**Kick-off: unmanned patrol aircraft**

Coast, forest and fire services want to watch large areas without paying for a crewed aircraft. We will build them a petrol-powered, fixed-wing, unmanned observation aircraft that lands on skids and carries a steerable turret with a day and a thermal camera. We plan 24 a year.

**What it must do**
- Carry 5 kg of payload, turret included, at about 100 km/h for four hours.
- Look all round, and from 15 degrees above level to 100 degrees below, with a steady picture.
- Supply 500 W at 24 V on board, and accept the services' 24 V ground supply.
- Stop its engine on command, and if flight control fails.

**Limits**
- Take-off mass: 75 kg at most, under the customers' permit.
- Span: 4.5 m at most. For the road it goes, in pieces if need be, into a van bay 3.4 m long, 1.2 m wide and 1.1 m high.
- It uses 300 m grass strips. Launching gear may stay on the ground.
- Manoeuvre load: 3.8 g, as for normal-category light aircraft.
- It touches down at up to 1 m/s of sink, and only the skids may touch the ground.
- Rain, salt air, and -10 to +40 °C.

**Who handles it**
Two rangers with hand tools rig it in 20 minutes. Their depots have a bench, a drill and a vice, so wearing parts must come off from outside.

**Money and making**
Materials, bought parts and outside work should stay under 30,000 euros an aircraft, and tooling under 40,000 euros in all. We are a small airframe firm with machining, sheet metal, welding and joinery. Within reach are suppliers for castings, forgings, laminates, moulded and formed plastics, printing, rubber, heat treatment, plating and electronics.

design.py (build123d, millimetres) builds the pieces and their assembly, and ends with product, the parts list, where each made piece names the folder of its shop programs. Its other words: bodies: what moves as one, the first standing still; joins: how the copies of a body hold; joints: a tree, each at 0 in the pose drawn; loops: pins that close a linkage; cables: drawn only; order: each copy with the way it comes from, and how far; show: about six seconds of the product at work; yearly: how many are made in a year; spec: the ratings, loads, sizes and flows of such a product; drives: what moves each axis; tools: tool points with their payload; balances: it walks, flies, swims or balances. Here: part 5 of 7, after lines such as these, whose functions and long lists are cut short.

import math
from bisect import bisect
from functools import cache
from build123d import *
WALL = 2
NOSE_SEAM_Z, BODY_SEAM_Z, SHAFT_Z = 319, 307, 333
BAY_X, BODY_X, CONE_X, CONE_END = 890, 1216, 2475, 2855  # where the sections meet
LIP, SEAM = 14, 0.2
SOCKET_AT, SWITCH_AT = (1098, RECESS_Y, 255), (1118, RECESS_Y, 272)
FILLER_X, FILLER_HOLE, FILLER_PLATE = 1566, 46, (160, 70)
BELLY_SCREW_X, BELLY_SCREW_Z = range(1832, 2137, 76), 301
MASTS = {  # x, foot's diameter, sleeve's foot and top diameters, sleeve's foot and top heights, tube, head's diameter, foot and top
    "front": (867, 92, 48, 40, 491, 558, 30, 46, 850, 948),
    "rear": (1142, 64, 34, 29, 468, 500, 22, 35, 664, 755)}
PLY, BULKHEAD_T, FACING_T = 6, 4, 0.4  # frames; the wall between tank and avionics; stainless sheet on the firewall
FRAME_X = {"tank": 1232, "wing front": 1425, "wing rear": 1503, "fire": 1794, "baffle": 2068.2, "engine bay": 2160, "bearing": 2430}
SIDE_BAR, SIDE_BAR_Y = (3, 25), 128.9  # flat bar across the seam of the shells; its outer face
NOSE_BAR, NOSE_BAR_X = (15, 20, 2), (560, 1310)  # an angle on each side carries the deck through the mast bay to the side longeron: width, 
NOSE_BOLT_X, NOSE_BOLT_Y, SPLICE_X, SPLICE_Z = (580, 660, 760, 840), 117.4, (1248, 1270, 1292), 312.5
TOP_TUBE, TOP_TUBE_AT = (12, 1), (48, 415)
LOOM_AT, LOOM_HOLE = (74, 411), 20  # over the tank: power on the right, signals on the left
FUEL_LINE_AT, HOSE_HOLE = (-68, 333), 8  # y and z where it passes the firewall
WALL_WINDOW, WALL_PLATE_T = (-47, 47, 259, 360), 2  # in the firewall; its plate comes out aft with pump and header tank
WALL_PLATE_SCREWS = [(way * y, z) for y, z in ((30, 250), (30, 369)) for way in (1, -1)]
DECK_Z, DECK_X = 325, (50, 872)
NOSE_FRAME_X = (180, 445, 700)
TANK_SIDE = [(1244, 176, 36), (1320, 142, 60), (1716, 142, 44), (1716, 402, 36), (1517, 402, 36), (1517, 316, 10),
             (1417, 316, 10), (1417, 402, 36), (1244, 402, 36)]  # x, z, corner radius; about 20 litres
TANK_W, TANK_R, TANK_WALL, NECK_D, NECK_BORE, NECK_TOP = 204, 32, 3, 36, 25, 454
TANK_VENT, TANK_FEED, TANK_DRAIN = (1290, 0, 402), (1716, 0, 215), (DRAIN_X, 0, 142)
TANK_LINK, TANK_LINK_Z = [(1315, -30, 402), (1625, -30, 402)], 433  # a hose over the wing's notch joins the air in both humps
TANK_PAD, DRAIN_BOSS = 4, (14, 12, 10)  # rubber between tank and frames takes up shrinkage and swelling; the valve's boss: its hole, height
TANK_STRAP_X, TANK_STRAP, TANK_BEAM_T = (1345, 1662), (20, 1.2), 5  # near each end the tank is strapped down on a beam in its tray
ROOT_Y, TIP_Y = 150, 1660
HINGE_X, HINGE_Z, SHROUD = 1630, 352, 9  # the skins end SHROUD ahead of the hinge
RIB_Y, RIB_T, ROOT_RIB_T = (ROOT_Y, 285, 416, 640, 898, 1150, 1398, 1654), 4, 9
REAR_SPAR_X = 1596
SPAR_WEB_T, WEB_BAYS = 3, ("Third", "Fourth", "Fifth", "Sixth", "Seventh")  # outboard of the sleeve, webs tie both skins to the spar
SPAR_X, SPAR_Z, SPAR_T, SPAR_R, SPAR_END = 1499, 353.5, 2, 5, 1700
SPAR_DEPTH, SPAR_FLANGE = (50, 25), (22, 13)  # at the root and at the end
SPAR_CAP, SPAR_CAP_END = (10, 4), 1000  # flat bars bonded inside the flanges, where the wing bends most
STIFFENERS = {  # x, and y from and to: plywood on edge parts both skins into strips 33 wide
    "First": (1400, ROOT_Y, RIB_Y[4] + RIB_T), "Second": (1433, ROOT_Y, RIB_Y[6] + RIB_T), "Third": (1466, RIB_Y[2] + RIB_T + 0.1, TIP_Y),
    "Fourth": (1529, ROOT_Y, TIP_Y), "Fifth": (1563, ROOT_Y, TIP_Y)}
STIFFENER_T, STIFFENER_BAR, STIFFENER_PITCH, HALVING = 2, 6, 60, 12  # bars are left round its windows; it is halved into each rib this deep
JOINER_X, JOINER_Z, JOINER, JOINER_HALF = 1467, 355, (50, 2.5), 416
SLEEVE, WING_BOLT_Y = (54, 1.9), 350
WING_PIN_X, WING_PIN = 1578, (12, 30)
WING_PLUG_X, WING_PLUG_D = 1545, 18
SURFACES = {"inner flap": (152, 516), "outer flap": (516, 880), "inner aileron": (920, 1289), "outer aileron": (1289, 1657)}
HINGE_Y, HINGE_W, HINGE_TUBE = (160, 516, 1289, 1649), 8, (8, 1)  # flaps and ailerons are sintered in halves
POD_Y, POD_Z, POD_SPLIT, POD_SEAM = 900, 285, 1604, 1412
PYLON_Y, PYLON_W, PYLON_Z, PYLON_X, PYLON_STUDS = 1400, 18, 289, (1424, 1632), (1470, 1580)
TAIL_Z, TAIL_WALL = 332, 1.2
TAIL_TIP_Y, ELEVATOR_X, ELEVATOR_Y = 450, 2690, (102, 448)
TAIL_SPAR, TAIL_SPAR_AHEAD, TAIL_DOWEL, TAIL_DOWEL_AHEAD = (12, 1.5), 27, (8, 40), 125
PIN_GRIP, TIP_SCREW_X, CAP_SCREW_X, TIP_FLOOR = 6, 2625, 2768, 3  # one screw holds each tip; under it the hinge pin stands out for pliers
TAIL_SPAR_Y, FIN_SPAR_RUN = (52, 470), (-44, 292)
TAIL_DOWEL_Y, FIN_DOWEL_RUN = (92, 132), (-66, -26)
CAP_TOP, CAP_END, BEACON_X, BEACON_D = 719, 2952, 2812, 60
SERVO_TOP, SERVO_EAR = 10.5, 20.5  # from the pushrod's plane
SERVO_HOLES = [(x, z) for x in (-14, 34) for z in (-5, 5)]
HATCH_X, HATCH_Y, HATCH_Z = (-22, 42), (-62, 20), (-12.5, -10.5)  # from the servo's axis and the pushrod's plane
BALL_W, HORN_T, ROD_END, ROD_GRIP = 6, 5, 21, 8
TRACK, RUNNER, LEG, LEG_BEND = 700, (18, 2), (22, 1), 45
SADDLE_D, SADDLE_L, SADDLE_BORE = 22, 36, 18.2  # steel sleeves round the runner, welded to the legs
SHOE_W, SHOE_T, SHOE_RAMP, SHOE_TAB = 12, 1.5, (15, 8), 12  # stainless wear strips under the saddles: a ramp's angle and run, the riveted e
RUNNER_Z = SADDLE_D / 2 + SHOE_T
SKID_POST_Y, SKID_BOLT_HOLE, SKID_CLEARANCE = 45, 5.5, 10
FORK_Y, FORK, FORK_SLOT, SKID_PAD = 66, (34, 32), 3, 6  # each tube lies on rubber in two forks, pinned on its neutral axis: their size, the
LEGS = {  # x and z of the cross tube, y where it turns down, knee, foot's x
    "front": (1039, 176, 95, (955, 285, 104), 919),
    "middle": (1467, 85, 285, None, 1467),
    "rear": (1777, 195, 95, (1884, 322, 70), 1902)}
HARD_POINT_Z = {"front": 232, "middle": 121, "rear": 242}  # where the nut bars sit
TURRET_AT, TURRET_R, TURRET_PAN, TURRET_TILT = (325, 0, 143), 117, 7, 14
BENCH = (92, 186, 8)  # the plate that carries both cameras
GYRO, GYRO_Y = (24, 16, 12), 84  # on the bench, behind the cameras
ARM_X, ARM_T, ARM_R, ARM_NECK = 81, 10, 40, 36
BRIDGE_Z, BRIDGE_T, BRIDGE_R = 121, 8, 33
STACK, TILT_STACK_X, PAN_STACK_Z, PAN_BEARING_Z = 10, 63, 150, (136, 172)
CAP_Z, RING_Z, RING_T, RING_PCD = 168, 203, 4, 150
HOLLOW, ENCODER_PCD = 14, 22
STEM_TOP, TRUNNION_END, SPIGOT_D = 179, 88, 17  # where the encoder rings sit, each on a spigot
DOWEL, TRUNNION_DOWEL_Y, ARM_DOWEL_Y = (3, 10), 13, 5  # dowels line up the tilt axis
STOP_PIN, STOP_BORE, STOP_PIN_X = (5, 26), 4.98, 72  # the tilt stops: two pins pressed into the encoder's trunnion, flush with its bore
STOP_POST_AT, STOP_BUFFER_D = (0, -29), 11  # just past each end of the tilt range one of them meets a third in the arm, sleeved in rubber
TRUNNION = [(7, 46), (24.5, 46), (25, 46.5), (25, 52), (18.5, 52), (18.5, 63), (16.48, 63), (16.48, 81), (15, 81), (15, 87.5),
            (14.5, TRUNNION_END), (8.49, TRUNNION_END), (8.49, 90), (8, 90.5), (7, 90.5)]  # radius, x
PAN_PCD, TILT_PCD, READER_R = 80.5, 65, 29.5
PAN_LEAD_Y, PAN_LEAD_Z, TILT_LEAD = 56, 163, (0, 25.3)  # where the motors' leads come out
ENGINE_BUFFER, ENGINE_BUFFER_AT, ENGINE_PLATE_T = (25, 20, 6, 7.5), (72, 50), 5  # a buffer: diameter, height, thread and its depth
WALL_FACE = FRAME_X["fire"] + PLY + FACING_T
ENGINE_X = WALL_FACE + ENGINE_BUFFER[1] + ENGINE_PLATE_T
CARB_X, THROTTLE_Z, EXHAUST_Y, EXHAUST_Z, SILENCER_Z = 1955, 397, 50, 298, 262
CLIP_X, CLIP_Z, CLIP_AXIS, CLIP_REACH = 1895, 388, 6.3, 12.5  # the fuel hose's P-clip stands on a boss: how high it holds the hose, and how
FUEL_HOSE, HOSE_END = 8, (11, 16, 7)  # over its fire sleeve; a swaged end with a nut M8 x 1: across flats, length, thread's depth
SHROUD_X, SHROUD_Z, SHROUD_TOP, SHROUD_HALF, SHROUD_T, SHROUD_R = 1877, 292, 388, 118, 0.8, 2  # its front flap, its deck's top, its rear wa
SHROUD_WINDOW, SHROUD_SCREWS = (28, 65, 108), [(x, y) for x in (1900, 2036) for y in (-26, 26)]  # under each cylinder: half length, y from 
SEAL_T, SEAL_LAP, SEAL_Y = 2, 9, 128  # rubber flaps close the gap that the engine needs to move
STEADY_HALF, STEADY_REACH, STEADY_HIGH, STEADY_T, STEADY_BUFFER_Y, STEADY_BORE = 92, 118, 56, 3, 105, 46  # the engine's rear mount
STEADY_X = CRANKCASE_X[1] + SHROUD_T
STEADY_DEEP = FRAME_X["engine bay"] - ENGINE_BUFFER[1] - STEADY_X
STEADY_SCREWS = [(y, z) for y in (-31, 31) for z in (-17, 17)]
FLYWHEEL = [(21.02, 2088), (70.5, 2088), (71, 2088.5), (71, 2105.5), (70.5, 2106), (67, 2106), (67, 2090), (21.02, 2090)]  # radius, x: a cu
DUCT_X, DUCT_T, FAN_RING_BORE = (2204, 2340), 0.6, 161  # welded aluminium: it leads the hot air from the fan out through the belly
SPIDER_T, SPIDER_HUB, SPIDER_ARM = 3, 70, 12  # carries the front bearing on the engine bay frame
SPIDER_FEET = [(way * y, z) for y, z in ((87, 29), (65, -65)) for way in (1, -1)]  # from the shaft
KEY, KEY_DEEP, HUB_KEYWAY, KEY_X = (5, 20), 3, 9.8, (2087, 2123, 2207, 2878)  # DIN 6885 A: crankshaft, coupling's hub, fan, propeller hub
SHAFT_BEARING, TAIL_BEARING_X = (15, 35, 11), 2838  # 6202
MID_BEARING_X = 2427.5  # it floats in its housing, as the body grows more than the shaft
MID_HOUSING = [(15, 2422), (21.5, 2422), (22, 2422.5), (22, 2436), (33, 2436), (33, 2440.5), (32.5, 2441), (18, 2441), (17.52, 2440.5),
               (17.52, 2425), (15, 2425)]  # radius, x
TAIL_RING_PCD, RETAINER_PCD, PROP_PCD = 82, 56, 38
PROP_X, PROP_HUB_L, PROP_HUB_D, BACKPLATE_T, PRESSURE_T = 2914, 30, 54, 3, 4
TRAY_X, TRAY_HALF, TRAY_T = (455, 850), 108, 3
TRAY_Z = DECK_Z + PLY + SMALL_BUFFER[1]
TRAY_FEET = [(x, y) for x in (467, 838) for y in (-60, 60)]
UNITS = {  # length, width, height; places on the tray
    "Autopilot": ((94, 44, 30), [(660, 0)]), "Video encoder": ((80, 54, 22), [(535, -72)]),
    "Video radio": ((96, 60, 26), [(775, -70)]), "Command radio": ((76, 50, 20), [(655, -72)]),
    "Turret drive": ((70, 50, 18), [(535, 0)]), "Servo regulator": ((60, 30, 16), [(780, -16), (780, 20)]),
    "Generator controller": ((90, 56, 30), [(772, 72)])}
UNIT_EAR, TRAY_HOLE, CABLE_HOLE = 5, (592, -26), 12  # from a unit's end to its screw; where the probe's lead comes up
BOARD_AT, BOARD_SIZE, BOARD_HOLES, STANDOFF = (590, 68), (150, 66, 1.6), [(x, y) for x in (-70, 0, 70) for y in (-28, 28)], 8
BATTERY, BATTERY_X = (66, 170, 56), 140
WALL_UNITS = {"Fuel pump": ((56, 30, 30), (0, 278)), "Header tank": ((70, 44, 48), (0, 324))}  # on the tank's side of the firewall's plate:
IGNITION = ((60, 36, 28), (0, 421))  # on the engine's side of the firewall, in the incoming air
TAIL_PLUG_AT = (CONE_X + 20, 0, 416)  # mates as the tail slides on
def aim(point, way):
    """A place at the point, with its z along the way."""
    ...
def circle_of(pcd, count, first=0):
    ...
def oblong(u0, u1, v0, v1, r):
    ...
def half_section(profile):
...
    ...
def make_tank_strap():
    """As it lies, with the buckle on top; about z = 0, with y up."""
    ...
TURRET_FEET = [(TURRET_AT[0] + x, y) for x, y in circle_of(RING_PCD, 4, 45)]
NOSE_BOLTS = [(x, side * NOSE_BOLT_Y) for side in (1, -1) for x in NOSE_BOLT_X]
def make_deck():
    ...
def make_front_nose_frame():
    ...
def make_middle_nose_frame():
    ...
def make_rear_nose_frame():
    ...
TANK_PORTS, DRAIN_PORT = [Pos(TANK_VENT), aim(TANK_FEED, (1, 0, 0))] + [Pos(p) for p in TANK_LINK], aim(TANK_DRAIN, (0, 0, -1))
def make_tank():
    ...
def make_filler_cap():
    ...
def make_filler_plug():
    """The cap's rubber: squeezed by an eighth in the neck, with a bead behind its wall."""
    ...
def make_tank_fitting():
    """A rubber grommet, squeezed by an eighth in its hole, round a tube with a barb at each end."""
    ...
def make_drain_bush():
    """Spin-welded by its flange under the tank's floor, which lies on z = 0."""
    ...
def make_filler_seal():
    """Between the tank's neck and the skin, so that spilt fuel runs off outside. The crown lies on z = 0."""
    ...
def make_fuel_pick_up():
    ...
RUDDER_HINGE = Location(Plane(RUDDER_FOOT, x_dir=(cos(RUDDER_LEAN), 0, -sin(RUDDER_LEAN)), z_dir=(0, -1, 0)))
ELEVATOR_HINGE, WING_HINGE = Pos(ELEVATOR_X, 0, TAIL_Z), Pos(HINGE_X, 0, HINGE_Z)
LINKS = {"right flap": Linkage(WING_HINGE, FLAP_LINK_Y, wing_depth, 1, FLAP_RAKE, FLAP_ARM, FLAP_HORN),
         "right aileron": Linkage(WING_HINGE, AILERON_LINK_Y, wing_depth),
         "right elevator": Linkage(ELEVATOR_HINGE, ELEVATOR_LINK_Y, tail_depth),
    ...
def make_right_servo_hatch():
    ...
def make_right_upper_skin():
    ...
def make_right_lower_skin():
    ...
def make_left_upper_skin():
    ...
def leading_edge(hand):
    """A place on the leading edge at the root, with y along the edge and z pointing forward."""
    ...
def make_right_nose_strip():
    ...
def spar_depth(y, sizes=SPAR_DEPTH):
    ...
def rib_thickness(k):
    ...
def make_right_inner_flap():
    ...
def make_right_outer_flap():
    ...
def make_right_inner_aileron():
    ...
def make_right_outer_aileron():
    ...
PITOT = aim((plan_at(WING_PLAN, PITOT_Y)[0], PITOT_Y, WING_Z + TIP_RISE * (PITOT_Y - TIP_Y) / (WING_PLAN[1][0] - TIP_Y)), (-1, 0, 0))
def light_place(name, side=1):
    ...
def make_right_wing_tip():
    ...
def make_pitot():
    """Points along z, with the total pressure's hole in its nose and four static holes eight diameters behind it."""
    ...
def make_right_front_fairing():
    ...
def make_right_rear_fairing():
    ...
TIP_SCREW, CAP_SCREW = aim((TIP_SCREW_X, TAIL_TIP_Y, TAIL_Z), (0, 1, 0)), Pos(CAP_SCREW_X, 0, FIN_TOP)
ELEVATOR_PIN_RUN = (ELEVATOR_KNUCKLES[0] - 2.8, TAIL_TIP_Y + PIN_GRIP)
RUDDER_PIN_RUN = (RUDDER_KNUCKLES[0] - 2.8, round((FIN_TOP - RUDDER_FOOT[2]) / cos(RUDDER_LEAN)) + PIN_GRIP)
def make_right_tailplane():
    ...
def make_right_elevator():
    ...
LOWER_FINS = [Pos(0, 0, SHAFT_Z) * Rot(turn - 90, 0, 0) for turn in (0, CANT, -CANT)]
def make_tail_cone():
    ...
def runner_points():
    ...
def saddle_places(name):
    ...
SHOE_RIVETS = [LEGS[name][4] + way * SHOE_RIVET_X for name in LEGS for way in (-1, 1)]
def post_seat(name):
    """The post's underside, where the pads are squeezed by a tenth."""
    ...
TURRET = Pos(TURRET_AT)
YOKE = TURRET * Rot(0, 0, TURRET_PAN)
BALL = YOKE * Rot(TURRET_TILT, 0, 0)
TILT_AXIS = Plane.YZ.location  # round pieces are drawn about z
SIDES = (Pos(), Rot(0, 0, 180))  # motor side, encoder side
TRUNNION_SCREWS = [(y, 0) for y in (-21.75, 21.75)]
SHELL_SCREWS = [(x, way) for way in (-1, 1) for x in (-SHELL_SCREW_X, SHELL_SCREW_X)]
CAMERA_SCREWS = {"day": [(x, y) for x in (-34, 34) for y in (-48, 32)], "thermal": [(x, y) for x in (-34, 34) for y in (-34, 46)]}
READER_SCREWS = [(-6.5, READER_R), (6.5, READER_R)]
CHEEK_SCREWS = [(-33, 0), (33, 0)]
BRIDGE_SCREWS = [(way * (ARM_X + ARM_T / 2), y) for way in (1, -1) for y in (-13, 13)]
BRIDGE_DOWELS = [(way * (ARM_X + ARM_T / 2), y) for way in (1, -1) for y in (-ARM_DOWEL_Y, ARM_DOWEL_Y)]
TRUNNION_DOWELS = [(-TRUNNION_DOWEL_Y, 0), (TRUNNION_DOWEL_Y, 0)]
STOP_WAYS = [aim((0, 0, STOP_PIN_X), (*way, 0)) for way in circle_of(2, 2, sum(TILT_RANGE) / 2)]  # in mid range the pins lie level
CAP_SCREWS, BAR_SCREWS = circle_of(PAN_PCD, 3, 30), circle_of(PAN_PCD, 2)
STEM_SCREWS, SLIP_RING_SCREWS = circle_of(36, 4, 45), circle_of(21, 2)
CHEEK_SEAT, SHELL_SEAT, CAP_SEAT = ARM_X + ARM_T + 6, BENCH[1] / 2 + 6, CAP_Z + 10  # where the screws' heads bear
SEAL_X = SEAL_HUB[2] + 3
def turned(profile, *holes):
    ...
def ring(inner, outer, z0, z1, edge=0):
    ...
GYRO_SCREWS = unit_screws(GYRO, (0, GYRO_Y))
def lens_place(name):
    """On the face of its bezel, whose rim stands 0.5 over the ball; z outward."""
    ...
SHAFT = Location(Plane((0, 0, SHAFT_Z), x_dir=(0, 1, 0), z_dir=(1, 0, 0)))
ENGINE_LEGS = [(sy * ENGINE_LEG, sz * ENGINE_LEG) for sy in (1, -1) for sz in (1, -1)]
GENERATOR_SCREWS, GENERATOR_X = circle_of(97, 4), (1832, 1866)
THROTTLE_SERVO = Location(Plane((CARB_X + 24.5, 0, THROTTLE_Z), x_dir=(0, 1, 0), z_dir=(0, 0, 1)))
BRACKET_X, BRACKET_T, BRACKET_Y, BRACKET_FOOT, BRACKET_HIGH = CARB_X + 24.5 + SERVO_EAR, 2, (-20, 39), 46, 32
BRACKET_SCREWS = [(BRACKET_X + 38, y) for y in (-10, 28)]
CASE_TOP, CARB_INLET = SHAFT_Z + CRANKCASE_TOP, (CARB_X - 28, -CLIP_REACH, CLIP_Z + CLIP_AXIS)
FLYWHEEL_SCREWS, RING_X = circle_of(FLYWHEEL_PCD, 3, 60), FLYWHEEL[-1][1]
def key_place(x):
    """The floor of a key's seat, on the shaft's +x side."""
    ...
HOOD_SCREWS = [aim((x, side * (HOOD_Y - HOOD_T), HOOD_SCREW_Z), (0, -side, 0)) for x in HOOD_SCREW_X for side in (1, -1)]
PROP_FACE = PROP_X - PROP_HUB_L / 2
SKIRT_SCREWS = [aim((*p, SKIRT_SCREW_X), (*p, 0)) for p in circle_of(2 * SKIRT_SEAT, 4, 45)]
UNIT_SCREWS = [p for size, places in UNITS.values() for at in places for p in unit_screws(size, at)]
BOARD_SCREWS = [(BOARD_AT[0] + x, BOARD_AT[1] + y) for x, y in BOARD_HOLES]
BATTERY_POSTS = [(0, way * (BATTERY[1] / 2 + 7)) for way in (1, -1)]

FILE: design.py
# ================================================================ standard parts
@cache
def screw(kind, d, length):
    """kind: cap (ISO 4762), button (ISO 7380) or tapping (pan head)."""
    head, high = {"cap": (1.5 * d + 1, d), "button": ({3: 5.7, 4: 7.6, 5: 9.5, 6: 10.5}.get(d), 0.55 * d), "tapping": (5.5, 2.4)}[kind]
    crown = [(head / 2, high * 0.9), (head * 0.45, high)] if kind == "cap" else [(head / 2, high * 0.35), (head * 0.28, high)]
    with BuildPart() as part:
        revolve(half_section([(0, -length), (d * 0.38, -length), (d / 2, d * 0.12 - length), (d / 2, 0), (head / 2, 0), *crown, (0, high)]), Axis.Z)
        with BuildSketch(Plane.XY.offset(high)):
            RegularPolygon(d * (0.45 if kind == "cap" else 0.33), 6)
        extrude(amount=-high / 2, mode=Mode.SUBTRACT)
    return part.part


@cache
def nut(d, flats, high):
    with BuildPart() as part:
        with BuildSketch():
            RegularPolygon(flats / 2, 6, major_radius=False)
            Circle(d / 2, mode=Mode.SUBTRACT)
        extrude(amount=high)
    return part.part


@cache
def pin(d, length):
    return turned([(0, 0), (d * 0.4, 0), (d / 2, d * 0.1), (d / 2, length - d * 0.1), (d * 0.4, length), (0, length)])


EXTERNAL_CIRCLIP_T = 1  # ring thickness
EXTERNAL_CIRCLIP_LUG = 3.6  # height of the lugs, across the ring
EXTERNAL_CIRCLIP_B = 2.2  # ring's width opposite the gap
EXTERNAL_CIRCLIP_HOLE = 1.7  # plier holes
EXTERNAL_CIRCLIP_WIDE = 3.4  # width of a lug, along the ring
EXTERNAL_CIRCLIP_GROOVE = 14.3  # groove diameter
EXTERNAL_CIRCLIP_GAP = 3.3  # gap between the lugs, fitted


def make_external_circlip_ring():
    inner = EXTERNAL_CIRCLIP_GROOVE / 2  # it sits on the groove's floor
    across = EXTERNAL_CIRCLIP_GAP / 2 + EXTERNAL_CIRCLIP_WIDE / 2  # from the middle to a plier hole
    with BuildPart() as ring:
        with BuildSketch() as flat:
            with Locations((0, 0.2 * EXTERNAL_CIRCLIP_B)):
                Circle(inner + 0.8 * EXTERNAL_CIRCLIP_B)  # off centre: the ring thins towards its lugs
            with Locations((-across, -0.6 * inner), (across, -0.6 * inner)):
                Rectangle(EXTERNAL_CIRCLIP_WIDE, inner + EXTERNAL_CIRCLIP_LUG, align=(Align.CENTER, Align.MAX))
            Circle(inner + EXTERNAL_CIRCLIP_LUG, mode=Mode.INTERSECT)
            Circle(inner, mode=Mode.SUBTRACT)
            Rectangle(EXTERNAL_CIRCLIP_GAP, inner + 2 * EXTERNAL_CIRCLIP_LUG, align=(Align.CENTER, Align.MAX), mode=Mode.SUBTRACT)
            fillet(flat.vertices(), 0.15 * EXTERNAL_CIRCLIP_B)
            down = math.sqrt((inner + EXTERNAL_CIRCLIP_LUG - EXTERNAL_CIRCLIP_HOLE) ** 2 - across**2)
            with Locations((-across, -down), (across, -down)):
                Circle(EXTERNAL_CIRCLIP_HOLE / 2, mode=Mode.SUBTRACT)  # for the pliers
        extrude(amount=EXTERNAL_CIRCLIP_T)
    return ring.part


# ================================================================ where the copies stand
HERE = Pos()
UP, DOWN, AFT, FORE, RIGHT, LEFT = (0, 0, 1), (0, 0, -1), (1, 0, 0), (-1, 0, 0), (0, 1, 0), (0, -1, 0)


def station(x):
    return Plane.YZ.offset(x).location


def rib_place(y, thick):
    return Plane.XZ.offset(-y - thick).location


def rib_places(k):
    return [rib_place(y, rib_thickness(k)) for y in (RIB_Y[k], -RIB_Y[k] - rib_thickness(k))]


def spar_face(x, thick):
    """A flat piece that runs along the span, in the right and in the left wing."""
    return [station(x), station(x + thick) * Rot(0, 180, 0)]


def both_sides(x, y, z):
    return [Pos(x, y, z), Pos(x, -y, z) * Rot(180, 0, 0)]


def spanwise(x, y, z):
    return [aim((x, way * y, z), (0, way, 0)) for way in (1, -1)]


def on_tray(name):
    return [Pos(*at, TRAY_Z + TRAY_T) for at in UNITS[name][1]]


def on_firewall(name):
    return [Location(Plane((WALL_FACE, *WALL_UNITS[name][1]), x_dir=RIGHT, z_dir=FORE))]


def spar_cap_place(way, side):
    """way: 1 in the right wing; side: 1 under the upper flange."""
    slope = (SPAR_DEPTH[1] - SPAR_DEPTH[0]) / 2 / (SPAR_END - ROOT_Y)
    start = (SPAR_X + SPAR_R + SPAR_T + SPAR_CAP[0] / 2, way * (ROOT_Y + 1), SPAR_Z + side * (spar_depth(ROOT_Y + 1) / 2 - SPAR_T - 0.05 - SPAR_CAP[1] / 2))
    return Location(Plane(start, x_dir=AFT, z_dir=(0, way, side * slope)))


MOUNT_SEATS = [aim((FRAME_X["fire"], *p), FORE) for p in BUFFERS] + [aim((FRAME_X["engine bay"] + PLY, *p), AFT) for p in STEADY_BUFFERS]
LOOM_FRAMES = {"Tank frame-1": "tank", "Wing frame-1": "wing front", "Wing frame-2": "wing rear", "Firewall-1": "fire", "Baffle frame-1": "baffle",
               "Engine bay frame-1": "engine bay"}
SPLICES = [aim((x, side * SIDE_BAR_Y, SPLICE_Z), (0, -side, 0)) for side in (1, -1) for x in SPLICE_X]
FLOOR_PADS = [station(x + way * (TANK_STRAP[0] + PLY + 1) / 2 - PLY / 2) * Pos(0, TANK_DRAIN[2] - TANK_SIDE[5][1] - 0.9 * TANK_PAD, 0) for x in TANK_STRAP_X for way in (-1, 1)]
RUNNERS = [Pos(0, side * TRACK / 2, RUNNER_Z) for side in (1, -1)]
RUNNER_ENDS = [Location(Plane(runner_points()[0], x_dir=RIGHT, z_dir=runner_points()[0] - runner_points()[1])), aim(runner_points()[2], AFT)]
FORKS = [(name, *LEGS[name][:2], y) for name in LEGS for y in (FORK_Y, -FORK_Y)]
ARMS = [YOKE * side * TILT_AXIS * Pos(0, 0, ARM_X) for side in SIDES]
TRUNNIONS = [BALL * side * TILT_AXIS for side in SIDES]
ENCODER_RINGS = [YOKE * Pos(0, 0, STEM_TOP), TRUNNIONS[1] * Pos(0, 0, TRUNNION_END)]
READERS = [TURRET * Pos(0, 0, STEM_TOP), ARMS[1] * Pos(0, 0, ARM_T)]
STOP_POST = ARMS[1] * Pos(*STOP_POST_AT, ARM_T - STOP_PIN[1])
SPIDER = SHAFT * Pos(0, 0, FRAME_X["engine bay"] - SPIDER_T)
FRONT_HOUSING = SPIDER * Rot(0, 180, 0) * Pos(0, 0, -MID_HOUSING[3][1])  # the mid bearing's housing, turned round
SHAFT_BEARINGS = [SHAFT * Pos(0, 0, x) for x in (MID_BEARING_X, TAIL_BEARING_X, TAIL_BEARING_X + SHAFT_BEARING[2])] + [FRONT_HOUSING * Pos(0, 0, MID_BEARING_X)]
MID_RETAINER, FRONT_RETAINER = (place * Pos(0, 0, MID_HOUSING[6][1]) * Rot(0, 0, 90) for place in (SHAFT, FRONT_HOUSING))
UNION = aim((WALL_FACE, *FUEL_LINE_AT), AFT)
HOSE_ENDS = [UNION * Pos(0, 0, 12 - HOSE_END[2]), aim(CARB_INLET, FORE) * Pos(0, 0, -HOSE_END[2])]
CRADLE = Pos(BATTERY_X, 0, DECK_Z + PLY)
PLACES = {
    "Dome": [HERE],
    "Nose shell": [HERE],
    "Upper shell": [HERE],
    "Lower shell": [HERE],
    "Bow sill": [HERE],
    "Right front sill": [HERE],
    "Left front sill": [HERE],
    "Right rear sill": [HERE],
    "Left rear sill": [HERE],
    "Mast bay": [HERE],
    "Tail cone": [HERE],
    "Right intake hatch": [HERE],
    "Left intake hatch": [HERE],
    "Belly hatch": [HERE],
    "Tailpipe boot": [TAILPIPE_PORT],
    "Filler plate": [HERE],
    "Front mast foot": [HERE],
    "Rear mast foot": [HERE],
    "Right intake frame": [HERE],
    "Left intake frame": [HERE],
    "Mast backing plate": [HERE],
    "Tail joint ring": [HERE],
    "Exit coaming": [HERE],
    "Right seam strap": [HERE],
    "Left seam strap": [HERE],
    "Middle hard point": [HERE],
    "Rear hard point": [HERE],
    "Front bilge tray": [HERE],
    "Rear bilge tray": [HERE],
    "Turret well": [Pos(TURRET_AT[0], 0, 0)],
    "Port cover": PORTS,
    "Front mast": [Pos(MASTS["front"][0], 0, MASTS["front"][4] + 6)],
    "Front mast aerial": [Pos(MASTS["front"][0], 0, MASTS["front"][8])],
    "Rear mast": [Pos(MASTS["rear"][0], 0, MASTS["rear"][4] + 6)],
    "Rear mast aerial": [Pos(MASTS["rear"][0], 0, MASTS["rear"][8])],
    "Mast screw": [aim(p, DOWN) for name in MASTS for p in mast_screws(name)],
    "Navigation aerial": NAV_AERIALS,
    "Tank vent": [VENT],
    "Vent seat": [HERE],
    "Stub aerial": [WHIP],
    "Air data probe": [PITOT],
    "Air temperature probe": [PROBE],
    "Drain valve": [DRAIN_PORT],
    "Dome screw": [place * Pos(0, 0, 0.03) for place in DOME_SCREWS],
    "Dome insert": [place * Pos(0, 0, -WALL - 0.4) for place in DOME_SCREWS],
    "Cone screw": [place * Pos(0, 0, 0.03) for place in CONE_SCREWS],
    "Cone insert": [place * Pos(0, 0, -WALL - 0.4) for place in CONE_SCREWS],
    "Intake screw": [place * Pos(0, 0, 0.03) for place in INTAKE_SCREWS],
    "Belly screw": BELLY_SCREWS,
    "Belly nut": [aim((x, side * (SIDE_BAR_Y - SIDE_BAR[0]), BELLY_SCREW_Z), (0, -side, 0)) for x in BELLY_SCREW_X for side in (1, -1)],
    "Firewall plate": [station(WALL_FACE)],
    "Firewall plate screw": [aim((WALL_FACE + WALL_PLATE_T, *p), AFT) for p in WALL_PLATE_SCREWS],
    "Tank frame": [station(FRAME_X["tank"])],
    "Firewall": [station(FRAME_X["fire"])],
    "Firewall facing": [station(WALL_FACE - FACING_T)],
    "Baffle frame": [station(FRAME_X["baffle"])],
    "Engine bay frame": [station(FRAME_X["engine bay"])],
    "Bearing frame": [station(FRAME_X["bearing"])],
    "Tank cradle": [station(FRAME_X[name]) for name in ("wing front", "wing rear")],
    "Wing frame": [station(FRAME_X[name]) for name in ("wing front", "wing rear")],
    "Cradle pad": [station(FRAME_X[name]) for name in ("wing front", "wing rear")],
    "Saddle pad": [station(FRAME_X[name]) for name in ("wing front", "wing rear")] + FLOOR_PADS,
    "Front nose frame": [station(NOSE_FRAME_X[0])],
    "Middle nose frame": [station(NOSE_FRAME_X[1])],
    "Rear nose frame": [station(NOSE_FRAME_X[2])],
    "Sleeve bearer": [rib_place(way * 98 - PLY / 2, PLY) for way in (1, -1)],
    "Deck": [Pos(0, 0, DECK_Z)],
    "Side longeron": [Pos(SIDE_BAR_X[0], way * (SIDE_BAR_Y - SIDE_BAR[0] / 2), BODY_SEAM_Z) for way in (1, -1)],
    "Top longeron": [aim((TOP_TUBE_X[0], way * TOP_TUBE_AT[0], TOP_TUBE_AT[1]), AFT) for way in (1, -1)],
    "Right nose longeron": [HERE],
    "Left nose longeron": [HERE],
    "Nose stay": [stay_place(side) for side in (1, -1)],
    "Splice stud": SPLICES,
    "Splice nut": [place * Pos(0, 0, SIDE_BAR[0] + NOSE_BAR[2]) for place in SPLICES],
    "Nose washer": [Pos(*p, DECK_Z + PLY) for p in NOSE_BOLTS],
    "Nose bolt": [Pos(*p, DECK_Z + PLY + 0.8) for p in NOSE_BOLTS],
    "Nose nut": [aim((*p, DECK_Z - NOSE_BAR[2]), DOWN) for p in NOSE_BOLTS],
    "Tank": [HERE],
    "Tank strap": [station(x) for x in TANK_STRAP_X],

    "Filler cap": [Pos(FILLER_X, 0, NECK_TOP)],
    "Filler plug": [Pos(FILLER_X, 0, NECK_TOP)],
    "Fuel pick-up": [Pos(FILLER_X, 0, TANK_DRAIN[2] + TANK_WALL)],
    "Tank fitting": TANK_PORTS,
    "Drain bush": [DRAIN_PORT],
    "Filler seal": [Pos(hull_point(FILLER_X, 90))],
    "Right upper skin": [HERE],
    "Right lower skin": [HERE],
    "Right nose strip": [leading_edge(1)],
    "Right inner flap": [HERE],
    "Right outer flap": [HERE],
    "Right inner aileron": [HERE],
    "Right outer aileron": [HERE],
    "Right wing tip": [HERE],
    "Right front fairing": [HERE],
    "Right rear fairing": [HERE],
    "Right tailplane": [HERE],
    "Right elevator": [HERE],
    "Right servo hatch": [link.bay for link in LINKS.values() if link.hand > 0],
    "Left upper skin": [HERE],
    "Left lower skin": [HERE],
    "Left nose strip": [leading_edge(-1)],
    "Left inner flap": [HERE],
    "Left outer flap": [HERE],
    "Left inner aileron": [HERE],
    "Left outer aileron": [HERE],
    "Left wing tip": [HERE],
    "Left front fairing": [HERE],
    "Left rear fairing": [HERE],
    "Left tailplane": [HERE],
    "Left elevator": [HERE],
    "Left servo hatch": [link.bay for link in LINKS.values() if link.hand < 0],
    "Root rib": rib_places(0),
    "Second rib": rib_places(1),
    "Third rib": rib_places(2),
    "Fourth rib": rib_places(3),
    "Fifth rib": rib_places(4),
    "Sixth rib": rib_places(5),
    "Seventh rib": rib_places(6),
    "Tip rib": rib_places(7),
    "Main spar": both_sides(SPAR_X, ROOT_Y, SPAR_Z),
    "Spar cap": [spar_cap_place(way, side) for way in (1, -1) for side in (1, -1)],
    "Right inner saddle": [HERE],
    "Right outer saddle": [HERE],
    "Left inner saddle": [HERE],
    "Left outer saddle": [HERE],
    "Third web": spar_face(SPAR_X - SPAR_WEB_T, SPAR_WEB_T),
    "Fourth web": spar_face(SPAR_X - SPAR_WEB_T, SPAR_WEB_T),
    "Fifth web": spar_face(SPAR_X - SPAR_WEB_T, SPAR_WEB_T),
    "Sixth web": spar_face(SPAR_X - SPAR_WEB_T, SPAR_WEB_T),
    "Seventh web": spar_face(SPAR_X - SPAR_WEB_T, SPAR_WEB_T),
    "First stiffener": spar_face(STIFFENERS["First"][0] - STIFFENER_T / 2, STIFFENER_T),
    "Second stiffener": spar_face(STIFFENERS["Second"][0] - STIFFENER_T / 2, STIFFENER_T),
    "Third stiffener": spar_face(STIFFENERS["Third"][0] - STIFFENER_T / 2, STIFFENER_T),
    "Fourth stiffener": spar_face(STIFFENERS["Fourth"][0] - STIFFENER_T / 2, STIFFENER_T),
    "Fifth stiffener": spar_face(STIFFENERS["Fifth"][0] - STIFFENER_T / 2, STIFFENER_T),
    "Rear spar": spar_face(REAR_SPAR_X, RIB_T),
    "Hinge bracket": [WING_HINGE * Pos(0, way * y, 0) for way in (1, -1) for y in HINGE_Y],
    "Hinge tube": spanwise(HINGE_X, ROOT_Y + 0.3, HINGE_Z),
    "Surface dowel": [aim((HINGE_X + 24, way * (SURFACES[name][0] - 8), HINGE_Z - 2), (0, way, 0)) for way in (1, -1) for name in ("outer flap", "outer aileron")],
    "Servo frame": [link.bay * Pos(0, -sum(HATCH_Y) * (link.hand < 0), 0) for name, link in LINKS.items() if name.endswith(("flap", "aileron"))],
    "Pod nose": [Pos(0, way * POD_Y, 0) for way in (1, -1)],
    "Pod tail": [Pos(0, way * POD_Y, 0) for way in (1, -1)],
    "Outer fairing": [Pos(0, way * PYLON_Y, 0) for way in (1, -1)],
    "Strobe light": [light_place("strobe", side) for side in (1, -1)],
    "Position light": [light_place("position", side) for side in (1, -1)],
    "Wing joiner": [Pos(JOINER_X, JOINER_HALF, JOINER_Z) * Rot(90, 0, 0)],
    "Joiner plug": [Pos(JOINER_X, way * WING_BOLT_Y, JOINER_Z) * Rot(90, 0, 0) for way in (1, -1)],
    "Body sleeve": [aim((JOINER_X, 0.5 - ROOT_Y, JOINER_Z), (0, 1, 0))],
    "Wing sleeve": [Location(Plane((JOINER_X, way * ROOT_Y, JOINER_Z), x_dir=(-way, 0, 0), z_dir=(0, way, 0))) for way in (1, -1)],
    "Wing bolt": [aim((JOINER_X, way * WING_BOLT_Y, JOINER_Z - SLEEVE[0] / 2), DOWN) for way in (1, -1)],
    "Wing pin": spanwise(WING_PIN_X, ROOT_Y - 16, JOINER_Z - 1),
    "Wing socket": spanwise(WING_PLUG_X, ROOT_Y - SEAM, JOINER_Z),
    "Wing plug": spanwise(WING_PLUG_X, ROOT_Y, JOINER_Z),
    "Servo": [link.case for link in LINKS.values()] + [THROTTLE_SERVO],
    "Servo arm": [link.arm for link in LINKS.values()],
    "Servo spline": [THROTTLE_SERVO],
    "Servo screw": [place for link in LINKS.values() for place in link.servo_screws],
    "Hatch screw": [place for link in LINKS.values() for place in link.hatch_screws],
    "Rod end": [place for link in LINKS.values() for place in link.rod_ends],
    "Rod end ball": [place for link in LINKS.values() for place in link.rod_ends],
    "Pushrod": [link.rod for link in LINKS.values()],
    "Jam nut": [place * aim((0, 0, -ROD_END), DOWN) for link in LINKS.values() for place in link.rod_ends],
    "Arm screw": [link.pin_screws[0] for link in LINKS.values()],
    "Horn screw": [link.pin_screws[1] for link in LINKS.values()],
    "Horn nut": [link.nut for link in LINKS.values()],
    "Fin": [HERE],
    "Rudder": [HERE],
    "Fin cap": [HERE],
    "Tailplane tip": both_sides(0, 0, TAIL_Z),
    "Keel fin": LOWER_FINS[:1],
    "Canted fin": LOWER_FINS[1:],
    "Fin aerial": [Pos(BEACON_X, 0, CAP_TOP + 1)],
    "Tail spar": spanwise(ELEVATOR_X - TAIL_SPAR_AHEAD, TAIL_SPAR_Y[0], TAIL_Z),
    "Fin spar": [RUDDER_HINGE * aim((-TAIL_SPAR_AHEAD, FIN_SPAR_RUN[0], 0), (0, 1, 0))],
    "Tail dowel": spanwise(ELEVATOR_X - TAIL_DOWEL_AHEAD, TAIL_DOWEL_Y[0], TAIL_Z) + [RUDDER_HINGE * aim((-TAIL_DOWEL_AHEAD, FIN_DOWEL_RUN[0], 0), (0, 1, 0))],
    "Elevator pin": spanwise(ELEVATOR_X, ELEVATOR_PIN_RUN[0], TAIL_Z),
    "Rudder pin": [RUDDER_HINGE * aim((0, RUDDER_PIN_RUN[0], 0), (0, 1, 0))],
    "Tip screw": spanwise(TIP_SCREW_X, TAIL_TIP_Y + TIP_FLOOR, TAIL_Z) + [CAP_SCREW * Pos(0, 0, TIP_FLOOR)],
    "Tail socket": [aim(TAIL_PLUG_AT, AFT)],
    "Tail plug": [aim(TAIL_PLUG_AT, AFT) * Pos(0, 0, SEAM)],
    "Front cross tube": [HERE],
    "Front skid post": [HERE],
    "Middle cross tube": [HERE],
    "Middle skid post": [HERE],
    "Rear cross tube": [HERE],
    "Rear skid post": [HERE],
    "Saddle": [place for name in LEGS for place in saddle_places(name)],
    "Runner": RUNNERS,
    "Runner cap": [place * RUNNER_ENDS[1] for place in RUNNERS],
    "Toe cap": [place * RUNNER_ENDS[0] for place in RUNNERS],
    "Skid shoe": [place * Pos(LEGS[name][4], 0, -SADDLE_D / 2) for place in RUNNERS for name in LEGS],
    "Shoe rivet": [place * aim((x, 0, -RUNNER[0] / 2 - SHOE_T), DOWN) for place in RUNNERS for x in SHOE_RIVETS],
    "Front skid bolt": [aim((LEGS["front"][0], y, post_seat("front")), DOWN) for y in (SKID_POST_Y, -SKID_POST_Y)],
    "Middle skid bolt": [aim((LEGS["middle"][0], y, post_seat("middle")), DOWN) for y in (SKID_POST_Y, -SKID_POST_Y)],
    "Rear skid bolt": [aim((LEGS["rear"][0], y, post_seat("rear")), DOWN) for y in (SKID_POST_Y, -SKID_POST_Y)],
    "Nut bar": [Pos(LEGS[name][0], 0, HARD_POINT_Z[name]) for name in LEGS],
    "Skid pad": [Pos(x, y, post_seat(name) - SKID_PAD) for name, x, _, y in FORKS],
    "Fork screw": [aim((x + FORK[0] / 2, y, z), AFT) for _, x, z, y in FORKS],
    "Skid nut": [aim((x - FORK[0] / 2, y, z), FORE) for _, x, z, y in FORKS],
    "Pan housing": [TURRET],
    "Pan cap": [TURRET],
    "Pan stem": [YOKE],
    "Turret ring": [TURRET * Pos(0, 0, RING_Z)],
    "Slip ring bar": [TURRET * Pos(0, 0, RING_Z)],
    "Deck seal": [Pos(*TURRET_AT[:2], DECK_Z + PLY)],
    "Yoke bridge": [YOKE * Pos(0, 0, BRIDGE_Z)],
    "Yoke arm": ARMS,
    "Tilt motor cup": [YOKE * TILT_AXIS],
    "Trunnion": TRUNNIONS,
    "Camera bench": [BALL],
    "Front ball shell": [BALL],
    "Rear ball shell": [BALL],
    "Ball gasket": [BALL * Rot(way * 90, 0, 0) * Pos(0, 0, -0.5) for way in (1, -1)],
    "Ball O-ring": [place * Pos(0, 0, SEAL_X) for place in TRUNNIONS],
    "Ball vent": [TRUNNIONS[0] * Pos(0, 0, TRUNNION[0][1])],
    "Lead seal": [TRUNNIONS[1] * Pos(0, 0, TRUNNION[0][1])],
    "Cheek": [YOKE * side for side in SIDES],
    "Day camera": [BALL],
    "Thermal camera": [BALL],
    "Gyro": [BALL * Pos(0, GYRO_Y, BENCH[2] / 2)],
    "Gyro screw": [BALL * Pos(*p, BENCH[2] / 2 + 2) for p in GYRO_SCREWS],
    "Day window": [BALL * lens_place("day")],
    "Thermal window": [BALL * lens_place("thermal")],
    "Small bearing outer ring": ARMS + [TURRET * Pos(0, 0, PAN_BEARING_Z[1])],
    "Small bearing inner ring": ARMS + [TURRET * Pos(0, 0, PAN_BEARING_Z[1])],
    "Large bearing outer ring": [TURRET * Pos(0, 0, PAN_BEARING_Z[0])],
    "Large bearing inner ring": [TURRET * Pos(0, 0, PAN_BEARING_Z[0])],
    "Pan stator": [TURRET * Pos(0, 0, PAN_STACK_Z)],
    "Pan rotor": [TURRET * Pos(0, 0, PAN_STACK_Z)],
    "Tilt stator": [YOKE * TILT_AXIS * Pos(0, 0, TILT_STACK_X)],
    "Tilt rotor": [YOKE * TILT_AXIS * Pos(0, 0, TILT_STACK_X)],
    "Encoder ring": ENCODER_RINGS,
    "Encoder reader": READERS,
    "Slip ring": [TURRET * Pos(0, 0, RING_Z + RING_T)],
    "Slip ring rotor": [TURRET * Pos(0, 0, RING_Z + RING_T)],
    "Camera screw": [BALL * aim((*p, way * (BENCH[2] / 2 + 3)), (0, 0, way)) for name, way in (("day", 1), ("thermal", -1)) for p in CAMERA_SCREWS[name]],
    "Trunnion screw": [place * Pos(*p, TRUNNION[3][1]) for place in TRUNNIONS for p in TRUNNION_SCREWS],
    "Trunnion dowel": [place * Pos(*p, BENCH[0] / 2 - DOWEL[1] / 2) for place in TRUNNIONS for p in TRUNNION_DOWELS],
    "Shell screw": [BALL * aim((x, way * SHELL_SEAT, 0), (0, way, 0)) for x, way in SHELL_SCREWS],
    "Cup screw": [ARMS[0] * Pos(*p, ARM_T) for p in circle_of(TILT_PCD, 4, 45)],
    "Cheek screw": [place * Pos(*p, CHEEK_SEAT - ARM_X) for place in ARMS for p in CHEEK_SCREWS],
    "Encoder screw": [place * Pos(*p, 7) for place in ENCODER_RINGS for p in circle_of(ENCODER_PCD, 3)],
    "Reader screw": [place * Pos(*p, 7) for place in READERS for p in READER_SCREWS],
    "Bridge screw": [YOKE * Pos(*p, BRIDGE_Z + BRIDGE_T) for p in BRIDGE_SCREWS],
    "Bridge dowel": [YOKE * Pos(*p, BRIDGE_Z - DOWEL[1] / 2) for p in BRIDGE_DOWELS],
    "Stem screw": [YOKE * aim((*p, BRIDGE_Z + 4), DOWN) for p in STEM_SCREWS],
    "Cap screw": [TURRET * Pos(*p, CAP_SEAT) for p in CAP_SCREWS],
    "Turret screw": [TURRET * Pos(*p, RING_Z + RING_T) for p in circle_of(PAN_PCD, 4, 45)],
    "Slip ring screw": [TURRET * Pos(*p, RING_Z + RING_T + 2.5) for p in SLIP_RING_SCREWS],
    "Bar screw": [TURRET * Pos(*p, RING_Z + RING_T) for p in BAR_SCREWS],
    "Small buffer": [Pos(*p, DECK_Z + PLY) for p in TURRET_FEET + TRAY_FEET],
    "Deck screw": [aim((*p, DECK_Z), DOWN) for p in TURRET_FEET + TRAY_FEET],
    "Ring screw": [Pos(*p, TRAY_Z + RING_T) for p in TURRET_FEET],
    "Tray screw": [Pos(*p, TRAY_Z + TRAY_T) for p in TRAY_FEET],
    "Engine": [HERE],
    "Crankshaft": [SHAFT],
    "Silencer": [HERE],
    "Carburettor": [HERE],
    "Butterfly": [Pos(CARB_X, 0, THROTTLE_Z)],
    "Throttle bracket": [Pos(BRACKET_X, 0, CASE_TOP)],
    "Cooling shroud": [HERE],
    "Front shroud seal": [station(SHROUD_X - SEAL_T)],
    "Rear shroud seal": [station(STEADY_X)],
    "Side shroud seal": [Pos(0, side * (SEAL_Y + SHROUD_HALF - SEAL_LAP) / 2, SHROUD_Z - SHROUD_T - SEAL_T) for side in (1, -1)],
    "Throttle servo nut": [THROTTLE_SERVO * aim((x, -SERVO_EAR - BRACKET_T, z), (0, -1, 0)) for x, z in SERVO_HOLES],
    "Throttle servo screw": [THROTTLE_SERVO * aim((x, 2.5 - SERVO_EAR, z), (0, 1, 0)) for x, z in SERVO_HOLES],
    "Bracket screw": [Pos(*p, CASE_TOP + BRACKET_T) for p in BRACKET_SCREWS],
    "Shroud screw": [aim((*p, SHROUD_Z - SHROUD_T), DOWN) for p in SHROUD_SCREWS],
    "Generator stator": [SHAFT],
    "Generator rotor": [SHAFT],
    "Generator screw": [SHAFT * aim((*p, GENERATOR_X[1] - 4), DOWN) for p in GENERATOR_SCREWS],
    "Rotor screw": [SHAFT * aim((0, 0, GENERATOR_X[0]), DOWN)],
    "Engine plate": [SHAFT * Pos(0, 0, ENGINE_X - ENGINE_PLATE_T)],
    "Engine screw": [SHAFT * aim((*p, ENGINE_X - ENGINE_PLATE_T), DOWN) for p in ENGINE_LEGS],
    "Engine buffer": [aim((WALL_FACE, *p), AFT) for p in BUFFERS] + [aim((FRAME_X["engine bay"], *p), FORE) for p in STEADY_BUFFERS],
    "Plate screw": [aim((ENGINE_X, *p), AFT) for p in BUFFERS],
    "Mount screw": [place * Pos(0, 0, 1.6) for place in MOUNT_SEATS],
    "Mount washer": MOUNT_SEATS,
    "Engine steady": [Pos(STEADY_X, 0, SHAFT_Z - STEADY_HIGH / 2) * Rot(0, 0, -90)],
    "Crankcase screw": [SHAFT * Pos(*p, STEADY_X + STEADY_T) for p in STEADY_SCREWS],
    "Steady screw": [aim((STEADY_X + STEADY_DEEP - STEADY_T, *p), FORE) for p in STEADY_BUFFERS],
    "Coupling": [SHAFT],
    "Coupling hub": [SHAFT],
    "Flywheel": [SHAFT],
    "Flywheel screw": [SHAFT * aim((*p, FLYWHEEL[0][1]), DOWN) for p in FLYWHEEL_SCREWS],
    "Fan": [SHAFT],
    "Fan ring": [SHAFT * Pos(0, 0, FRAME_X["engine bay"])],
    "Duct front": [station(DUCT_X[0])],
    "Duct back": [HERE],
    "Duct cover": [HERE],
    "Hood": [HERE],
    "Hood screw": HOOD_SCREWS,
    "Bearing spider": [SPIDER],
    "Spider screw": [SPIDER * aim((*p, 0), DOWN) for p in SPIDER_FEET],
    "Spider nut": [SPIDER * Pos(*p, SPIDER_T + PLY) for p in SPIDER_FEET],
    "Propeller shaft": [SHAFT],
    "Key": [SHAFT * key_place(x) for x in KEY_X],
    "Circlip": [SHAFT * Pos(0, 0, TAIL_BEARING_X - EXTERNAL_CIRCLIP_T)],
    "Mid bearing housing": [SHAFT, FRONT_HOUSING],
    "Tail ring": [SHAFT],
    "Propeller hub": [SHAFT],
    "Spinner backplate": [SHAFT],
    "Spinner": [SHAFT],
    "Bearing retainer": [SHAFT * Pos(0, 0, CONE_END + 5), MID_RETAINER, FRONT_RETAINER],
    "Pressure plate": [SHAFT * Pos(0, 0, PROP_FACE + PROP_HUB_L)],
    "Shaft bearing outer ring": SHAFT_BEARINGS,
    "Shaft bearing inner ring": SHAFT_BEARINGS,
    "Propeller": [SHAFT * Pos(0, 0, PROP_X)],
    "Housing screw": [MID_RETAINER * Pos(*p, 2) for p in circle_of(RETAINER_PCD, 3)],
    "Front housing screw": [FRONT_RETAINER * Pos(*p, 2) for p in circle_of(RETAINER_PCD, 3)],
    "Housing nut": [SHAFT * aim((*p, x), way) for x, way in ((FRAME_X["bearing"], DOWN), (FRAME_X["engine bay"], UP)) for p in circle_of(RETAINER_PCD, 3, 90)],
    "Tail ring screw": [SHAFT * Pos(*p, CONE_END + 5) for p in circle_of(TAIL_RING_PCD, 6, 90)],
    "Tail ring insert": [SHAFT * Pos(*p, CONE_END) for p in circle_of(TAIL_RING_PCD, 6, 90)],
    "Retainer screw": [SHAFT * Pos(*p, CONE_END + 7) for p in circle_of(RETAINER_PCD, 3)],
    "Propeller screw": [SHAFT * Pos(*p, PROP_FACE + PROP_HUB_L + PRESSURE_T) for p in circle_of(PROP_PCD, 6)],
    "Shaft washer": [SHAFT * Pos(0, 0, PROP_FACE + PROP_HUB_L + PRESSURE_T)],
    "Shaft screw": [SHAFT * Pos(0, 0, PROP_FACE + PROP_HUB_L + PRESSURE_T + 1.6)],
    "Spinner screw": [SHAFT * place for place in SKIRT_SCREWS],
    "Avionics tray": [Pos(0, 0, TRAY_Z)],
    "Autopilot": on_tray("Autopilot"),
    "Video encoder": on_tray("Video encoder"),
    "Video radio": on_tray("Video radio"),
    "Command radio": on_tray("Command radio"),
    "Turret drive": on_tray("Turret drive"),
    "Servo regulator": on_tray("Servo regulator"),
    "Generator controller": on_tray("Generator controller"),
    "Ignition module": [Location(Plane((WALL_FACE, *IGNITION[1]), x_dir=RIGHT, z_dir=AFT))],
    "Fuel pump": on_firewall("Fuel pump"),
    "Header tank": on_firewall("Header tank"),
    "Bulkhead union": [UNION],
    "Union nut": [aim((FRAME_X["fire"], *FUEL_LINE_AT), FORE)],
    "Hose end": HOSE_ENDS,
    "Hose clip": [Pos(CLIP_X, 0, CLIP_Z) * Rot(0, 0, 90)],
    "Clip screw": [Pos(CLIP_X, 0, CLIP_Z + 1.8)],
    "Unit screw": [Pos(*p, TRAY_Z + TRAY_T + 2) for p in UNIT_SCREWS],
    "Wall screw": [aim((WALL_FACE - 2, *p), FORE) for p in WALL_SCREWS],
    "Wall nut": [aim((WALL_FACE + WALL_PLATE_T, *p), AFT) for p in WALL_SCREWS],
    "Ignition screw": [aim((WALL_FACE + 2, *p), AFT) for p in IGNITION_SCREWS],
    "Cable bush": [Pos(*TRAY_HOLE, TRAY_Z + TRAY_T), TURRET * Pos(0, READER_R, RING_Z + RING_T)],
    "Loom bush": [aim((FRAME_X[name], way * LOOM_AT[0], LOOM_AT[1]), FORE) for name in LOOM_FRAMES.values() for way in (1, -1)],
    "Hose bush": [aim((FRAME_X[name], TANK_LINK[0][1], TANK_LINK_Z), FORE) for name in ("wing front", "wing rear")],
    "Lead bush": [ARMS[0] * Pos(*TILT_LEAD, ARM_T)],
    "Power board": [Pos(*BOARD_AT, TRAY_Z + TRAY_T + STANDOFF)],
    "Standoff": [Pos(*p, TRAY_Z + TRAY_T) for p in BOARD_SCREWS],
    "Board screw": [Pos(*p, TRAY_Z + TRAY_T + STANDOFF + BOARD_SIZE[2]) for p in BOARD_SCREWS],
    "Battery": [CRADLE * Pos(0, 0, 2)],
    "Battery cradle": [CRADLE],
    "Battery strap": [CRADLE * Pos(0, 0, BATTERY[2] + 2)],
    "Strap screw": [CRADLE * Pos(*p, BATTERY[2] + 5) for p in BATTERY_POSTS],
    "Strap insert": [CRADLE * Pos(*p, BATTERY[2] + 1.8) for p in BATTERY_POSTS],
    "Ground socket": [aim(SOCKET_AT, (0, -1, 0))],
    "Socket nut": [aim(Vector(SOCKET_AT) + (0, 3, 0), (0, 1, 0))],
    "Safety switch": [aim(Vector(SWITCH_AT) + (0, 3, 0), (0, -1, 0))],
    "Switch nut": [aim(SWITCH_AT, (0, -1, 0))],
    "Stop pin": [TRUNNIONS[1] * way * Pos(0, 0, HOLLOW / 2) for way in STOP_WAYS],
    "Stop post": [STOP_POST],
    "Stop buffer": [STOP_POST],
}


def copies(name, piece):
    return [place * piece for place in PLACES[name]]


if __name__ == "__main__":
    assembly = Compound(children=[
        *copies("Dome", make_dome()),  # Dome
        *copies("Nose shell", make_nose_shell()),  # Nose shell
        *copies("Upper shell", make_upper_shell()),  # Upper shell
        *copies("Lower shell", make_lower_shell()),  # Lower shell
        *copies("Bow sill", make_bow_sill()),  # Bow sill
        *copies("Right front sill", make_right_front_sill()),  # Right front sill
        *copies("Left front sill", make_left_front_sill()),  # Left front sill
        *copies("Right rear sill", make_right_rear_sill()),  # Right rear sill
        *copies("Left rear sill", make_left_rear_sill()),  # Left rear sill
        *copies("Mast bay", make_mast_bay()),  # Mast bay
        *copies("Tail cone", make_tail_cone()),  # Tail cone
        *copies("Right intake hatch", make_right_intake_hatch()),  # Right intake hatch
        *copies("Left intake hatch", make_left_intake_hatch()),  # Left intake hatch
        *copies("Belly hatch", make_belly_hatch()),  # Belly hatch
        *copies("Tailpipe boot", make_tailpipe_boot()),  # Tailpipe boot
        *copies("Filler plate", make_filler_plate()),  # Filler plate
        *copies("Front mast foot", make_front_mast_foot()),  # Front mast foot
        *copies("Rear mast foot", make_rear_mast_foot()),  # Rear mast foot
        *copies("Right intake frame", make_right_intake_frame()),  # Right intake frame
        *copies("Left intake frame", make_left_intake_frame()),  # Left intake frame
        *copies("Mast backing plate", make_mast_backing_plate()),  # Mast backing plate

        *copies("Tail joint ring", make_tail_joint_ring()),  # Tail joint ring
        *copies("Exit coaming", make_exit_coaming()),  # Exit coaming
        *copies("Right seam strap", make_right_seam_strap()),  # Right seam strap
        *copies("Left seam strap", make_left_seam_strap()),  # Left seam strap
        *copies("Middle hard point", make_middle_hard_point()),  # Middle hard point
        *copies("Rear hard point", make_rear_hard_point()),  # Rear hard point
        *copies("Front bilge tray", make_front_bilge_tray()),  # Front bilge tray
        *copies("Rear bilge tray", make_rear_bilge_tray()),  # Rear bilge tray
        *copies("Turret well", make_turret_well()),  # Turret well
        *copies("Port cover", make_port_cover()),  # Port cover
        *copies("Front mast", make_front_mast()),  # Front mast
        *copies("Front mast aerial", mast_aerial("front")),  # Front mast aerial
        *copies("Rear mast", make_rear_mast()),  # Rear mast
        *copies("Rear mast aerial", mast_aerial("rear")),  # Rear mast aerial
        *copies("Mast screw", screw("tapping", 2.9, 19)),  # Mast screw
        *copies("Navigation aerial", make_nav_aerial()),  # Navigation aerial
        *copies("Tank vent", make_tank_vent()),  # Tank vent
        *copies("Vent seat", make_vent_seat()),  # Vent seat
        *copies("Stub aerial", make_stub_aerial()),  # Stub aerial
        *copies("Air data probe", make_pitot()),  # Air data probe
        *copies("Air temperature probe", make_temperature_probe()),  # Air temperature probe
        *copies("Drain valve", make_drain_valve()),  # Drain valve
        *copies("Dome screw", screw("button", 4, 10)),  # Dome screw
        *copies("Dome insert", ring(4, 5, -6, 0)),  # Dome insert
        *copies("Cone screw", screw("button", 4, 10)),  # Cone screw
        *copies("Cone insert", ring(4, 5, -6, 0)),  # Cone insert
        *copies("Intake screw", screw("tapping", 2.9, 9.5)),  # Intake screw
        *copies("Belly screw", screw("button", 4, 10)),  # Belly screw
        *copies("Belly nut", turned([(2, -0.9), (2.7, -0.9), (2.7, 0), (3.95, 0), (3.95, 2), (2, 2)])),  # Belly nut
        *copies("Firewall plate", make_firewall_plate()),  # Firewall plate
        *copies("Firewall plate screw", screw("tapping", 2.9, 9.5)),  # Firewall plate screw
        *copies("Tank frame", make_tank_frame()),  # Tank frame
        *copies("Firewall", make_firewall()),  # Firewall
        *copies("Firewall facing", make_firewall_facing()),  # Firewall facing
        *copies("Baffle frame", make_baffle_frame()),  # Baffle frame
        *copies("Engine bay frame", make_engine_bay_frame()),  # Engine bay frame
        *copies("Bearing frame", make_bearing_frame()),  # Bearing frame
        *copies("Tank cradle", make_tank_cradle()),  # Tank cradle
        *copies("Wing frame", make_wing_frame()),  # Wing frame
        *copies("Cradle pad", make_cradle_pad()),  # Cradle pad
        *copies("Saddle pad", make_saddle_pad()),  # Saddle pad
        *copies("Front nose frame", make_front_nose_frame()),  # Front nose frame
        *copies("Middle nose frame", make_middle_nose_frame()),  # Middle nose frame
        *copies("Rear nose frame", make_rear_nose_frame()),  # Rear nose frame
        *copies("Sleeve bearer", make_sleeve_bearer()),  # Sleeve bearer
        *copies("Deck", make_deck()),  # Deck
        *copies("Side longeron", make_side_longeron()),  # Side longeron
        *copies("Top longeron", make_top_longeron()),  # Top longeron
        *copies("Right nose longeron", make_right_nose_longeron()),  # Right nose longeron
        *copies("Left nose longeron", make_left_nose_longeron()),  # Left nose longeron
        *copies("Nose stay", make_nose_stay()),  # Nose stay
        *copies("Splice stud", turned(oblong(0, 2, 0, 12, 0))),  # Splice stud
        *copies("Splice nut", nut(4, 7, 5)),  # Splice nut
        *copies("Nose washer", ring(4.3, 9, 0, 0.8)),  # Nose washer
        *copies("Nose bolt", screw("button", 4, 16)),  # Nose bolt
        *copies("Nose nut", nut(4, 7, 5)),  # Nose nut
        *copies("Tank", make_tank()),  # Tank
        *copies("Tank strap", make_tank_strap()),  # Tank strap
        *copies("Filler cap", make_filler_cap()),  # Filler cap
        *copies("Filler plug", make_filler_plug()),  # Filler plug
        *copies("Fuel pick-up", make_fuel_pick_up()),  # Fuel pick-up
        *copies("Tank fitting", make_tank_fitting()),  # Tank fitting
        *copies("Drain bush", make_drain_bush()),  # Drain bush
        *copies("Filler seal", make_filler_seal()),  # Filler seal
        *copies("Right upper skin", make_right_upper_skin()),  # Right upper skin
        *copies("Right lower skin", make_right_lower_skin()),  # Right lower skin
        *copies("Right nose strip", make_right_nose_strip()),  # Right nose strip
        *copies("Right inner flap", make_right_inner_flap()),  # Right inner flap
        *copies("Right outer flap", make_right_outer_flap()),  # Right outer flap
        *copies("Right inner aileron", make_right_inner_aileron()),  # Right inner aileron
        *copies("Right outer aileron", make_right_outer_aileron()),  # Right outer aileron
        *copies("Right wing tip", make_right_wing_tip()),  # Right wing tip
        *copies("Right front fairing", make_right_front_fairing()),  # Right front fairing
        *copies("Right rear fairing", make_right_rear_fairing()),  # Right rear fairing
        *copies("Right tailplane", make_right_tailplane()),  # Right tailplane
        *copies("Right elevator", make_right_elevator()),  # Right elevator
        *copies("Right servo hatch", make_right_servo_hatch()),  # Right servo hatch
        *copies("Left upper skin", make_left_upper_skin()),  # Left upper skin
